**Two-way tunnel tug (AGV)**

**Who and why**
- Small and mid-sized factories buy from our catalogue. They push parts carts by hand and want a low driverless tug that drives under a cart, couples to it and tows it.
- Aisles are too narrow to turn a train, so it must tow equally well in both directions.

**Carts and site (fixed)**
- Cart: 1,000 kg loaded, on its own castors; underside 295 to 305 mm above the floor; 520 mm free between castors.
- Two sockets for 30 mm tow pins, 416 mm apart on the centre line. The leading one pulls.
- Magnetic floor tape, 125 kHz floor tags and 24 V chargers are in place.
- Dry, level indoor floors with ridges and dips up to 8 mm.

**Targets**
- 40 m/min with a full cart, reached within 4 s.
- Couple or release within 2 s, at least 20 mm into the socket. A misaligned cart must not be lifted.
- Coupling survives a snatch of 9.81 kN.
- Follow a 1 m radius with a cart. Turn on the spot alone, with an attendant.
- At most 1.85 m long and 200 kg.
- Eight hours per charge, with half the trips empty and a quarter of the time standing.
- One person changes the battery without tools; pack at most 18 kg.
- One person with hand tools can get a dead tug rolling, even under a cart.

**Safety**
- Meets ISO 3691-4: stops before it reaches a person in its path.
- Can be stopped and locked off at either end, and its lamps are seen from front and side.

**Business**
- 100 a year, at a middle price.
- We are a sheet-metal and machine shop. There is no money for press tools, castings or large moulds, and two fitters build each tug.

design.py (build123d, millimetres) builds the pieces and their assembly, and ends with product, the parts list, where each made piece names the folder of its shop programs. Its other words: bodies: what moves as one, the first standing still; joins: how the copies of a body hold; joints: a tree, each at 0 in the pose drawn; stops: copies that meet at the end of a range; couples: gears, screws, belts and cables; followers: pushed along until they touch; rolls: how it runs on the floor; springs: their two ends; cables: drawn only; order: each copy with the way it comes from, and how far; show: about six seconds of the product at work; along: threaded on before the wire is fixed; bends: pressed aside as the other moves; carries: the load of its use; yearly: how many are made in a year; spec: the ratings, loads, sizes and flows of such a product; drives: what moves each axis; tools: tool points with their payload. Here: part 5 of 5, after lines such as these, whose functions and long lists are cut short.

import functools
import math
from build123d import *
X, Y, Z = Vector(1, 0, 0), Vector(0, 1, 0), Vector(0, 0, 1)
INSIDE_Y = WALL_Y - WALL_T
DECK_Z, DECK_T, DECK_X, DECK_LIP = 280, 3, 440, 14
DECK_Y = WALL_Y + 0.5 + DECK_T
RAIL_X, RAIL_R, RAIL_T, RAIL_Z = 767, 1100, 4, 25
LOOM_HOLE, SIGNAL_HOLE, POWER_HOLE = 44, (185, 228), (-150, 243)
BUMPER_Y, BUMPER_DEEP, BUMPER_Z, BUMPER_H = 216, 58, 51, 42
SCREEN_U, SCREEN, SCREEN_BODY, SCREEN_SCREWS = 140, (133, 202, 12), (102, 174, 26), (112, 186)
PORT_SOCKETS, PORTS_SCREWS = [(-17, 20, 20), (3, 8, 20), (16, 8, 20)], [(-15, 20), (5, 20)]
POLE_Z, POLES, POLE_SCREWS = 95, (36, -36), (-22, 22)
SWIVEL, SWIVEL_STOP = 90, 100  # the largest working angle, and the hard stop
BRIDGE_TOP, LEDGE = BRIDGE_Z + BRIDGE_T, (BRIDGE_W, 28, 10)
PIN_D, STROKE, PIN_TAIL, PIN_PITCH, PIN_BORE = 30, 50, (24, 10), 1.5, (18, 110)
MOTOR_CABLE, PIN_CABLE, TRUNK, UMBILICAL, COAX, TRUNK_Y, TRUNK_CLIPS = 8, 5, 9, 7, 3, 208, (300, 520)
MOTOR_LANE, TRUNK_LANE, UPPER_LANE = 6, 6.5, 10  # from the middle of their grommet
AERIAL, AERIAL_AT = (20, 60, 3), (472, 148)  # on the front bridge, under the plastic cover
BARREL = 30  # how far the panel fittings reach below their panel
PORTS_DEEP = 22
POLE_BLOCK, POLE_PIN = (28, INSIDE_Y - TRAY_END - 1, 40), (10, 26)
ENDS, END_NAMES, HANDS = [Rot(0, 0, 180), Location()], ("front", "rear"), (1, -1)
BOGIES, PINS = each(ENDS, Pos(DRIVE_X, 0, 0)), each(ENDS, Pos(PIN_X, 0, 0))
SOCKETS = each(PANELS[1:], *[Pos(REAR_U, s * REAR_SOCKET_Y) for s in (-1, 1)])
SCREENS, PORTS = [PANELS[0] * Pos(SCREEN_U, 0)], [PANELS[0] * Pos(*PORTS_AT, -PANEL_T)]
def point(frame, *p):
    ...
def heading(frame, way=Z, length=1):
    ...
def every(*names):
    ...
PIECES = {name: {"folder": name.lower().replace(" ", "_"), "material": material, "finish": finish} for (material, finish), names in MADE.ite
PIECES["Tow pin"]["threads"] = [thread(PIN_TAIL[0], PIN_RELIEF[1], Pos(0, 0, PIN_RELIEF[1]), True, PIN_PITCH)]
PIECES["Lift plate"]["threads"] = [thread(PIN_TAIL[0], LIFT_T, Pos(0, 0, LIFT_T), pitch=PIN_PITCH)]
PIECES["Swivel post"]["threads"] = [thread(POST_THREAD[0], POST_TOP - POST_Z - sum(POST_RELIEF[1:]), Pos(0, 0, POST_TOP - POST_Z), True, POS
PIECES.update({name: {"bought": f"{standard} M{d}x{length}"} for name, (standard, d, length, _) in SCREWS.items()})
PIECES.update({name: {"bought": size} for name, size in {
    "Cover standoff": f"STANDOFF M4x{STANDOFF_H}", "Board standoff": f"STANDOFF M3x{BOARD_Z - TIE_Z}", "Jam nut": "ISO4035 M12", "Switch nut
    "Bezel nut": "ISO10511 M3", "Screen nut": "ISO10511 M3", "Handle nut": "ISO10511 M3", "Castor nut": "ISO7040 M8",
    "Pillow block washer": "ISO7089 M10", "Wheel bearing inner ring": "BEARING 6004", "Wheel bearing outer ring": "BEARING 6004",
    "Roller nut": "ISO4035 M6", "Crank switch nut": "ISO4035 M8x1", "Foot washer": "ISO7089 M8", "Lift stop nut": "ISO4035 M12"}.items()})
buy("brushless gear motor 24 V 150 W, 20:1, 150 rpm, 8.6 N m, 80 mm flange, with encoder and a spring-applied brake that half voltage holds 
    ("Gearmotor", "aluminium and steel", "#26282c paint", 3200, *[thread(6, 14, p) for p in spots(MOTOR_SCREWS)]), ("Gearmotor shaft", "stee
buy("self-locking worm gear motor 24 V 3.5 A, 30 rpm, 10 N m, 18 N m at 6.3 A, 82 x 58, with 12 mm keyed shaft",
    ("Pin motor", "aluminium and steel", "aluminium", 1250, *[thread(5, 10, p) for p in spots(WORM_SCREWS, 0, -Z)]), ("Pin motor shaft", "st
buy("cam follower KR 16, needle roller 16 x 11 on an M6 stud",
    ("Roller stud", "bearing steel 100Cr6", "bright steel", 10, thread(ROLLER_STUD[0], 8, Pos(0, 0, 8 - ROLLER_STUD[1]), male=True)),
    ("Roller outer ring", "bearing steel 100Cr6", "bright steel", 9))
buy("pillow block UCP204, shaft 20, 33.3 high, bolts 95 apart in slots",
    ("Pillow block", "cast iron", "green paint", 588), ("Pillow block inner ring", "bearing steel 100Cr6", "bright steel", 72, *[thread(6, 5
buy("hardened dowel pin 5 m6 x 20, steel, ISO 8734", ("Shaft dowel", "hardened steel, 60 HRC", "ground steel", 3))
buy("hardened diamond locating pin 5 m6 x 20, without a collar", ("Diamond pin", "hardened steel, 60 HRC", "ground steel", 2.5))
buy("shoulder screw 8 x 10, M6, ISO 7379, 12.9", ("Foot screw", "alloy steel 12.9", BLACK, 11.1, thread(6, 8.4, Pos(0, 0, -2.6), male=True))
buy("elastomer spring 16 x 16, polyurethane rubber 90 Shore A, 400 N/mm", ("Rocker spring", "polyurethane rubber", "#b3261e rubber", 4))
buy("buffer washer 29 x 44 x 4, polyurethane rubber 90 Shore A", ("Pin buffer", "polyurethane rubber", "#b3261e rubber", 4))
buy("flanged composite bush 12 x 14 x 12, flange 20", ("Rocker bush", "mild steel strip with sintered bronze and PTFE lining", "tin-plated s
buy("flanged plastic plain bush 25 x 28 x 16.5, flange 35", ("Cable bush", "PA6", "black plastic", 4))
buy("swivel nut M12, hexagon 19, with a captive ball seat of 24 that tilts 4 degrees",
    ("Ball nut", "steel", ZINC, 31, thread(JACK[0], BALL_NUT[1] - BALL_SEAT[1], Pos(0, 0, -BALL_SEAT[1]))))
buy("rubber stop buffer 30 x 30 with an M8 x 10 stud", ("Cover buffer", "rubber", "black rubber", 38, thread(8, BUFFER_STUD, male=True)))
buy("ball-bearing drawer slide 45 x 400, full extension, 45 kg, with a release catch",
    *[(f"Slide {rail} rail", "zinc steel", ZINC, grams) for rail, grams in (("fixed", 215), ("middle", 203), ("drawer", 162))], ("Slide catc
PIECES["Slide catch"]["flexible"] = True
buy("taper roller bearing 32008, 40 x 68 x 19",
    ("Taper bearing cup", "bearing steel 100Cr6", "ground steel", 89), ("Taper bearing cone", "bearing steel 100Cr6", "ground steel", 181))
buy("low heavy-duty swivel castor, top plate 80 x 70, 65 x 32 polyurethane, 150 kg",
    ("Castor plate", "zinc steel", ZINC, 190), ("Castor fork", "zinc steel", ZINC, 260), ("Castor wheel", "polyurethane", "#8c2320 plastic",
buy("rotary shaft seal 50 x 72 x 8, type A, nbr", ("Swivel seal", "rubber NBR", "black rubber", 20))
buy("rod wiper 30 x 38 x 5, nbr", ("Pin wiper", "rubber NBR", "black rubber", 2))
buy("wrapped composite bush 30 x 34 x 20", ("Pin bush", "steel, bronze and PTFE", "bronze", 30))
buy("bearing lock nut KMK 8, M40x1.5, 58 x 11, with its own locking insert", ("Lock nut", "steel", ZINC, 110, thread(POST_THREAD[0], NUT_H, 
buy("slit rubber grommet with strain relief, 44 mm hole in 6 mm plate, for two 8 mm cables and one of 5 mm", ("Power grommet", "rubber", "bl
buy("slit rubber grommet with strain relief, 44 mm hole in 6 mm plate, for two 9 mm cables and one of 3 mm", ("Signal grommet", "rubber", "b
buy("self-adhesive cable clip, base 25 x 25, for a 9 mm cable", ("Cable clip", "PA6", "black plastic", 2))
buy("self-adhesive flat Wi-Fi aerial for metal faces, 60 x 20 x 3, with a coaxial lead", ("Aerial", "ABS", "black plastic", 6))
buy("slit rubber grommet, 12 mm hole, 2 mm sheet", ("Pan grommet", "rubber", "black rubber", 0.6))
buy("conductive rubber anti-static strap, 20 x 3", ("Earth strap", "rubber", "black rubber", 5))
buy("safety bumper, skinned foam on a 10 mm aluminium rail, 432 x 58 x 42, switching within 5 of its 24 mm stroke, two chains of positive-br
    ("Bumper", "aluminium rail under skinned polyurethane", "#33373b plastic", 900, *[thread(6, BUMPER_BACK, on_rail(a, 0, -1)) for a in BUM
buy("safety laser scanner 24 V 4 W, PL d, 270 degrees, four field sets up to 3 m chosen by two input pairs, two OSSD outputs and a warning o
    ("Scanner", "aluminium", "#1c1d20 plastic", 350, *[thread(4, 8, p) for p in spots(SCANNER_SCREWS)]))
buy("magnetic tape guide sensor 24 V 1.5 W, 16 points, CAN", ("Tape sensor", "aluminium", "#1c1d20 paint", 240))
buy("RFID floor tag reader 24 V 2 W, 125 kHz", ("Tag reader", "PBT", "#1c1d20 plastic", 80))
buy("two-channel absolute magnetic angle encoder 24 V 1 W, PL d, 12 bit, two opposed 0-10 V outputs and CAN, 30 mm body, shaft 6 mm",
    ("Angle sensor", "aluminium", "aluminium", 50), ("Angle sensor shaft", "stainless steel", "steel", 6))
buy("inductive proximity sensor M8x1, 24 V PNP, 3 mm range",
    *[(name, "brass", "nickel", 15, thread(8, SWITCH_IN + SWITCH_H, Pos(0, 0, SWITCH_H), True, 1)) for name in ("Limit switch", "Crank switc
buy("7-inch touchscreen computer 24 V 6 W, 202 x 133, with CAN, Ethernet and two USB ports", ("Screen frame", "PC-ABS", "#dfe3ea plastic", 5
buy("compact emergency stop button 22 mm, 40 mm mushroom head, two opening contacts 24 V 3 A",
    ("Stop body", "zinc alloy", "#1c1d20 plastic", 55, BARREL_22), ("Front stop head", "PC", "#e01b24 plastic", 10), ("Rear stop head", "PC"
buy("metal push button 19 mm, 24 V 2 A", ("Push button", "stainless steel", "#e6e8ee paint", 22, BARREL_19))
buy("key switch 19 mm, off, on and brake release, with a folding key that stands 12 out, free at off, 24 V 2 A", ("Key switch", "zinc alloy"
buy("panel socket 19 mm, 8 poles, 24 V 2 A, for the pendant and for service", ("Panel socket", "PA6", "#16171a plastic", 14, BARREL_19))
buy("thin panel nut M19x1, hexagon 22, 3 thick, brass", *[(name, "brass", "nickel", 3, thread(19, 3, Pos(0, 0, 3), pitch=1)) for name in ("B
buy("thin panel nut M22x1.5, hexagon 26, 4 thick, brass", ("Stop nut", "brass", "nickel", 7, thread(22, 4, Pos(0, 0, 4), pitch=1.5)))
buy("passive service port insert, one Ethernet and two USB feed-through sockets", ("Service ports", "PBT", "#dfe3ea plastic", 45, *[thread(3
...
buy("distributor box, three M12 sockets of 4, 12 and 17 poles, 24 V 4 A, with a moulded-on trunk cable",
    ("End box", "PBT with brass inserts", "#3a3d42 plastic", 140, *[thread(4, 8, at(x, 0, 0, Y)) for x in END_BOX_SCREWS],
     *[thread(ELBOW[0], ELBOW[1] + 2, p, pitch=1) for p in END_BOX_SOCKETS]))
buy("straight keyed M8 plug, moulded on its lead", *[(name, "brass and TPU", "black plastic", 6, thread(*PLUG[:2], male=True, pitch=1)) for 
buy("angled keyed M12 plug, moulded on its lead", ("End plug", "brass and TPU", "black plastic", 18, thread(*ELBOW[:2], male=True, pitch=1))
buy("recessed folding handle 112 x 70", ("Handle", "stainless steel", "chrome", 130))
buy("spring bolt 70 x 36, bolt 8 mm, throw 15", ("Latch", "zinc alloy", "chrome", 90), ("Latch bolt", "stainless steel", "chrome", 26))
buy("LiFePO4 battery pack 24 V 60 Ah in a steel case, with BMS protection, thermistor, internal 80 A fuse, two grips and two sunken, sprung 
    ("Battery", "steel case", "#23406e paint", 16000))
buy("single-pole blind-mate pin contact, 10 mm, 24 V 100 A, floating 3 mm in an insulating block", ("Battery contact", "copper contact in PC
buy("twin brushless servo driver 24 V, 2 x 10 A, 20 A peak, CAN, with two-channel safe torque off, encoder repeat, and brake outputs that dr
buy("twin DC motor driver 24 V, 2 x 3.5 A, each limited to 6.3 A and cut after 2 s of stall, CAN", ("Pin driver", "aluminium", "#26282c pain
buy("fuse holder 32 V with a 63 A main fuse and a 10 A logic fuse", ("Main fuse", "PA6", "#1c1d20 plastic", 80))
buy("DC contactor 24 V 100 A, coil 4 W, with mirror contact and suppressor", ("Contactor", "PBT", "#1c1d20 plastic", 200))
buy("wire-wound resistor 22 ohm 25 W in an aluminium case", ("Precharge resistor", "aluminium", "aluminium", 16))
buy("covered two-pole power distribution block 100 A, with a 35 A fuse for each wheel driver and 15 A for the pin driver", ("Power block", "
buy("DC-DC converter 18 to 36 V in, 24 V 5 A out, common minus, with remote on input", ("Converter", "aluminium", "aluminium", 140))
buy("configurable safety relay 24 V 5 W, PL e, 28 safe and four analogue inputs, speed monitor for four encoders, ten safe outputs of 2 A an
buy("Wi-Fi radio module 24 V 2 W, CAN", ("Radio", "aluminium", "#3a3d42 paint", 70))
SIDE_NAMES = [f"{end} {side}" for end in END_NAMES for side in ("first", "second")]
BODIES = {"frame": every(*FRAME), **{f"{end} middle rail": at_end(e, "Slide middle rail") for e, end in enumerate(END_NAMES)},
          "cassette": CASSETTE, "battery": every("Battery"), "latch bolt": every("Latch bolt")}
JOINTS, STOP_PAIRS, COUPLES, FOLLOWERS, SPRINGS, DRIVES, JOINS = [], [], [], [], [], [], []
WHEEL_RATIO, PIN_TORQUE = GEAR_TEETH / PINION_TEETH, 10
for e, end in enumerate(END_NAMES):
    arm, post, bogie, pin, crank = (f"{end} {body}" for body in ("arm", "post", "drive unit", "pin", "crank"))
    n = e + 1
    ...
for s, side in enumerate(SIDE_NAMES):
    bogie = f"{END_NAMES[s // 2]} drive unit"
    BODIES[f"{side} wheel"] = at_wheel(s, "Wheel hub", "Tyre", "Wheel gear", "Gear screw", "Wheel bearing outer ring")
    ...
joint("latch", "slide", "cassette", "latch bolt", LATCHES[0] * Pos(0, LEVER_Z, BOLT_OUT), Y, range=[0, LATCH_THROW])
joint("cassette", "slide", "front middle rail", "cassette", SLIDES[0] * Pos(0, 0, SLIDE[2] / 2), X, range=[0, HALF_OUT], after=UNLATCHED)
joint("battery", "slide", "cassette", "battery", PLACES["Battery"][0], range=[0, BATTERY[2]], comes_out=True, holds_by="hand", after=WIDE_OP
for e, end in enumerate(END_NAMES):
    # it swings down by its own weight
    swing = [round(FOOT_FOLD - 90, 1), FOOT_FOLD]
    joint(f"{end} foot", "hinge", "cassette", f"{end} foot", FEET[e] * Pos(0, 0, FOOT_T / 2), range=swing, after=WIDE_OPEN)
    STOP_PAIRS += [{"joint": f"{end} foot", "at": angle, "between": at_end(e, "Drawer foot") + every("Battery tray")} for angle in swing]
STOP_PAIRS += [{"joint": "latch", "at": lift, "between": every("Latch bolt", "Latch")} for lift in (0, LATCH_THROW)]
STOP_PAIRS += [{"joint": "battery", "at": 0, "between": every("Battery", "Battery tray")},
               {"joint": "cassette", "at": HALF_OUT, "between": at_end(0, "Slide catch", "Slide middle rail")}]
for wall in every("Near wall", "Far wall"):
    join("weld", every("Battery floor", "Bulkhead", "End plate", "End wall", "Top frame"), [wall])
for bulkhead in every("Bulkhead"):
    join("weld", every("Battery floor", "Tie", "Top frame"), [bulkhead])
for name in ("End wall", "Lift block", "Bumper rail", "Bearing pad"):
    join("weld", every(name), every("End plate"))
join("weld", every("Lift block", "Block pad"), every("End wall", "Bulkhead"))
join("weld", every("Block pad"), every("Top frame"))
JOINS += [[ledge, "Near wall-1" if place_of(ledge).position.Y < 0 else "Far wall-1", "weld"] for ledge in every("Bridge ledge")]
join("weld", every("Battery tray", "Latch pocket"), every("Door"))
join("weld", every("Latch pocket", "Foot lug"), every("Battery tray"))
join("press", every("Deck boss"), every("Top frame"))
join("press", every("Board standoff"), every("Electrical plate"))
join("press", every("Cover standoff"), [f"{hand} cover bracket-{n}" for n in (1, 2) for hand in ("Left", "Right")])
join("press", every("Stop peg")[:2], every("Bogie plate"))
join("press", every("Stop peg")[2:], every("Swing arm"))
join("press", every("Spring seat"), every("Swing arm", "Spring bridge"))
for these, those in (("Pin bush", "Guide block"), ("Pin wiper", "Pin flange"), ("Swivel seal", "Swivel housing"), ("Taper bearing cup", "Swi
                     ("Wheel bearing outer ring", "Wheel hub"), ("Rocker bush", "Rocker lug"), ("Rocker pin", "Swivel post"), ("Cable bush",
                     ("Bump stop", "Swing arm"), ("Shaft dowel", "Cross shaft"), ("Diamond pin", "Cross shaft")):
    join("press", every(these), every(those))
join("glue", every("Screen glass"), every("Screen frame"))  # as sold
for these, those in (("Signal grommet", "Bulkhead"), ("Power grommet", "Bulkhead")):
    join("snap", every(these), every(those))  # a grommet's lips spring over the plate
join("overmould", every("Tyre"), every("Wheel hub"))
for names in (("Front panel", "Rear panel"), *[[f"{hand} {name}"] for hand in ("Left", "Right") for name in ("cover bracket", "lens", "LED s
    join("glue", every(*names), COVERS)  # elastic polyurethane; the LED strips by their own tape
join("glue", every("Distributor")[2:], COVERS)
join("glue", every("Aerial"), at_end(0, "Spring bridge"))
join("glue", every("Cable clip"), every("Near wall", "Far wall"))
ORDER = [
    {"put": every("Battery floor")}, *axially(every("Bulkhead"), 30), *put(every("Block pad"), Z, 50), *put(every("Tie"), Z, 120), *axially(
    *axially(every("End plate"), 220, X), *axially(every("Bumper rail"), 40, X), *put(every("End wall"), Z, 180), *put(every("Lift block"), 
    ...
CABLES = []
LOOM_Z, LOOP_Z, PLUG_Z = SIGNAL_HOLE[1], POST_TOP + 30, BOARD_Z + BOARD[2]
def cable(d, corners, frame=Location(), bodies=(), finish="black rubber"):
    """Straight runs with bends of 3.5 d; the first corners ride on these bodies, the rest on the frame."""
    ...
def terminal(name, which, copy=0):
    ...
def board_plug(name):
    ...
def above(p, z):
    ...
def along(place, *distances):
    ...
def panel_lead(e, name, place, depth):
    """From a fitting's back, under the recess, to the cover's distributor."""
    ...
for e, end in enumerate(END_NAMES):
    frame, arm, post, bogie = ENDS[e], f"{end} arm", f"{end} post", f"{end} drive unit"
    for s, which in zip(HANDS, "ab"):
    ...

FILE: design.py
panel_lead(0, "screen", SCREENS[0], SCREEN_BODY[2])
for name, socket in zip(("pendant", "service"), SOCKETS):
    panel_lead(1, name, socket, BARREL)
for u, _, _ in PORT_SOCKETS:
    port, screen = PORTS[0] * Pos(u, 0, -PORTS_DEEP), SCREENS[0] * Pos(u - 20, SCREEN_BODY[1] / 2 - 20, -SCREEN_BODY[2])
    cable(4.5, [*along(port, 0, -18), *along(screen, -16, 0)], finish="grey rubber")
tail, radio = Vector(AERIAL_AT[0] - AERIAL[0] / 2, AERIAL_AT[1], BRIDGE_TOP + COAX / 2), (ENDS[0] * Pos(terminal("Radio", "aerial"))).position
level = LOOM_Z + UPPER_LANE
cable(COAX, [tail, tail - 20 * X, (370, SIGNAL_HOLE[0], 252), (225, SIGNAL_HOLE[0], 252), (200, SIGNAL_HOLE[0], level), (120, SIGNAL_HOLE[0], level), above(radio, level), radio], ENDS[0])

PLUS, MINUS = [Vector(x, INSIDE_Y - 11, POLE_Z + POLE_BLOCK[2] / 2) for x in POLES]
RED, DARK = "red plastic", "black rubber"
for d, finish, level, a, b in (
        (7.5, RED, 238, PLUS, terminal("Main fuse", "in")), (7.5, RED, 250, terminal("Main fuse", "out"), terminal("Contactor", "in")),
        (7.5, RED, 250, terminal("Contactor", "out"), terminal("Contactor", "in", 1)), (7.5, RED, 250, terminal("Contactor", "out", 1), terminal("Power block", "plus")),
        (7.5, DARK, 240, MINUS, terminal("Power block", "minus")),
        *[(3, RED, level, terminal("Precharge resistor", "lead"), terminal("Contactor", pole, 1)) for pole, level in (("in", 238), ("out", 234))],
        *[(9, DARK, 260, terminal("Power block", end), terminal("Driver", "supply", e)) for e, end in enumerate(END_NAMES)],
        (6, DARK, 232, terminal("Power block", "pins"), terminal("Pin driver", "supply")),
        (3.5, RED, 252, terminal("Main fuse", "logic"), terminal("Converter", "plus")), (3.5, DARK, 228, terminal("Power block", "logic"), terminal("Converter", "minus")),
        (5, DARK, 226, terminal("Converter", "out"), board_plug("supply")),
        *[(4.5, DARK, level, board_plug(plug), terminal(*unit)) for plug, level, unit in (
            ("radio", 226, ("Radio", "in")), ("pin driver", 220, ("Pin driver", "bus")), ("relay", 244, ("Safety relay", "bus")),
            ("front driver", 236, ("Driver", "bus")), ("rear driver", 250, ("Driver", "bus", 1)))],
        *[(7, DARK, 253, board_plug(f"{end} safety"), terminal("Safety relay", end)) for end in END_NAMES],
        *[(6, DARK, 249, terminal("Safety relay", f"{end} driver"), terminal("Driver", "safety", e)) for e, end in enumerate(END_NAMES)],
        *[(4.5, DARK, 244, terminal("Safety relay", coil), terminal("Contactor", "coil", k)) for k, coil in enumerate(("first coil", "second coil"))]):
    cable(d, [a, above(a, level), above(b, level), b], finish=finish)

# 102 rpm on 125 mm wheels is 40 m/min; four times 12 N m pull 770 N, and a 1,000 kg cart takes 470 N to get going.
# Springs and weight put 600 N on each drive unit and leave 320 N on each end's castors. A unit's pull shifts 0.21 of itself off the trailing
# wheels and onto the leading ones: at a grip of 0.6 they give 320 and 384 N, and the leading castors lose 220 N. Starting the cart needs 0.43.
# With a cart the controller keeps the swivels within 25 degrees (a 900 mm curve); 90 degrees is for turning and moving sideways alone.
# The castors resist 98 N m of roll before a side lifts, and the springs add 33 N m a degree. At its safe speeds the cart takes 37 N m at most;
# the open drawer stands on its feet after 3 mm.
# A pin rises with 90 N to spare at the top, enough against a side touch of 130 N. Its crank needs 5 of its 10 N m against spring, wiper and
# bushes, and all of it with the cart leaning 260 N on the pin; at its peak it frees 700 N.
DRAWBAR, PIN_RATING = 700, 9810  # newtons: the pull at which the wheels skid, and the jolt that each pin is rated for

product = {
    "name": "Two-way tunnel tug AGV",
    "yearly": 100,
    "pieces": PIECES,
    "bodies": BODIES,
    "joins": JOINS,
    "joints": JOINTS,
    "stops": STOP_PAIRS,
    "couples": COUPLES,
    "followers": FOLLOWERS,
    "springs": SPRINGS,
    "bends": [[spring, f"Bogie plate-{k // 2 + 1}"] for k, spring in enumerate(every("Rocker spring"))],
    "drives": DRIVES,
    # its load is a cart of 1,000 kg, which rolls on castors of its own: no weight lies on the pins, and the pull is under "carries"
    "tools": [{"on": f"Tow pin-{e + 1}", "at": point(PINS[e], 0, 0, DECK_Z + STROKE), "payload_kg": 0} for e in (0, 1)],
    "rolls": {"along": [-1, 0, 0], "wheels": [[f"{side} {kind}", f"{name}-{s + 1}"] for s, side in enumerate(SIDE_NAMES)
                                              for kind, name in (("wheel", "Tyre"), ("castor wheel", "Castor wheel"))]},
    "cables": CABLES,
    "order": ORDER,
    "show": [
        {"move": {"front crank": 180, "rear crank": 180}, "seconds": 1},
        {"move": {"roll": 400}, "seconds": 1.2},
        {"move": {"front crank": 360, "rear crank": 360}, "seconds": 1},
        {"light": True, "seconds": 0.4},
        {"move": {"roll": 900}, "seconds": 1.2},
        {"move": {"front swivel": SWIVEL, "rear swivel": -SWIVEL}, "seconds": 1.2},
        {"move": {"front swivel": 0, "rear swivel": 0}, "seconds": 1},
    ],
    # each pin takes this pull in one direction of travel; both are listed at once
    "carries": [{"on": [pin], "newtons": DRAWBAR, "way": [way, 0, 0]} for pin, way in zip(every("Tow pin"), (1, -1))],
    "spec": {"size": [2 * (RAIL_X + BUMPER_DEEP), 2 * DECK_Y, DECK_Z + STROKE], "grams": 180000, "volts": 24, "run_hours": 8,
             "work": [{"drive": f"{end} crank", "by": "motor", "out": f"{end} tow pin", "travel": STROKE, "rated": 1000 * PIN_TORQUE} for end in END_NAMES],
             "loads": [{"on": f"Tow pin-{e + 1}", "newtons": PIN_RATING, "way": heading(PINS[e], -X), "at": point(PINS[e], 0, 0, DECK_Z + STROKE / 2)} for e in (0, 1)]},
}
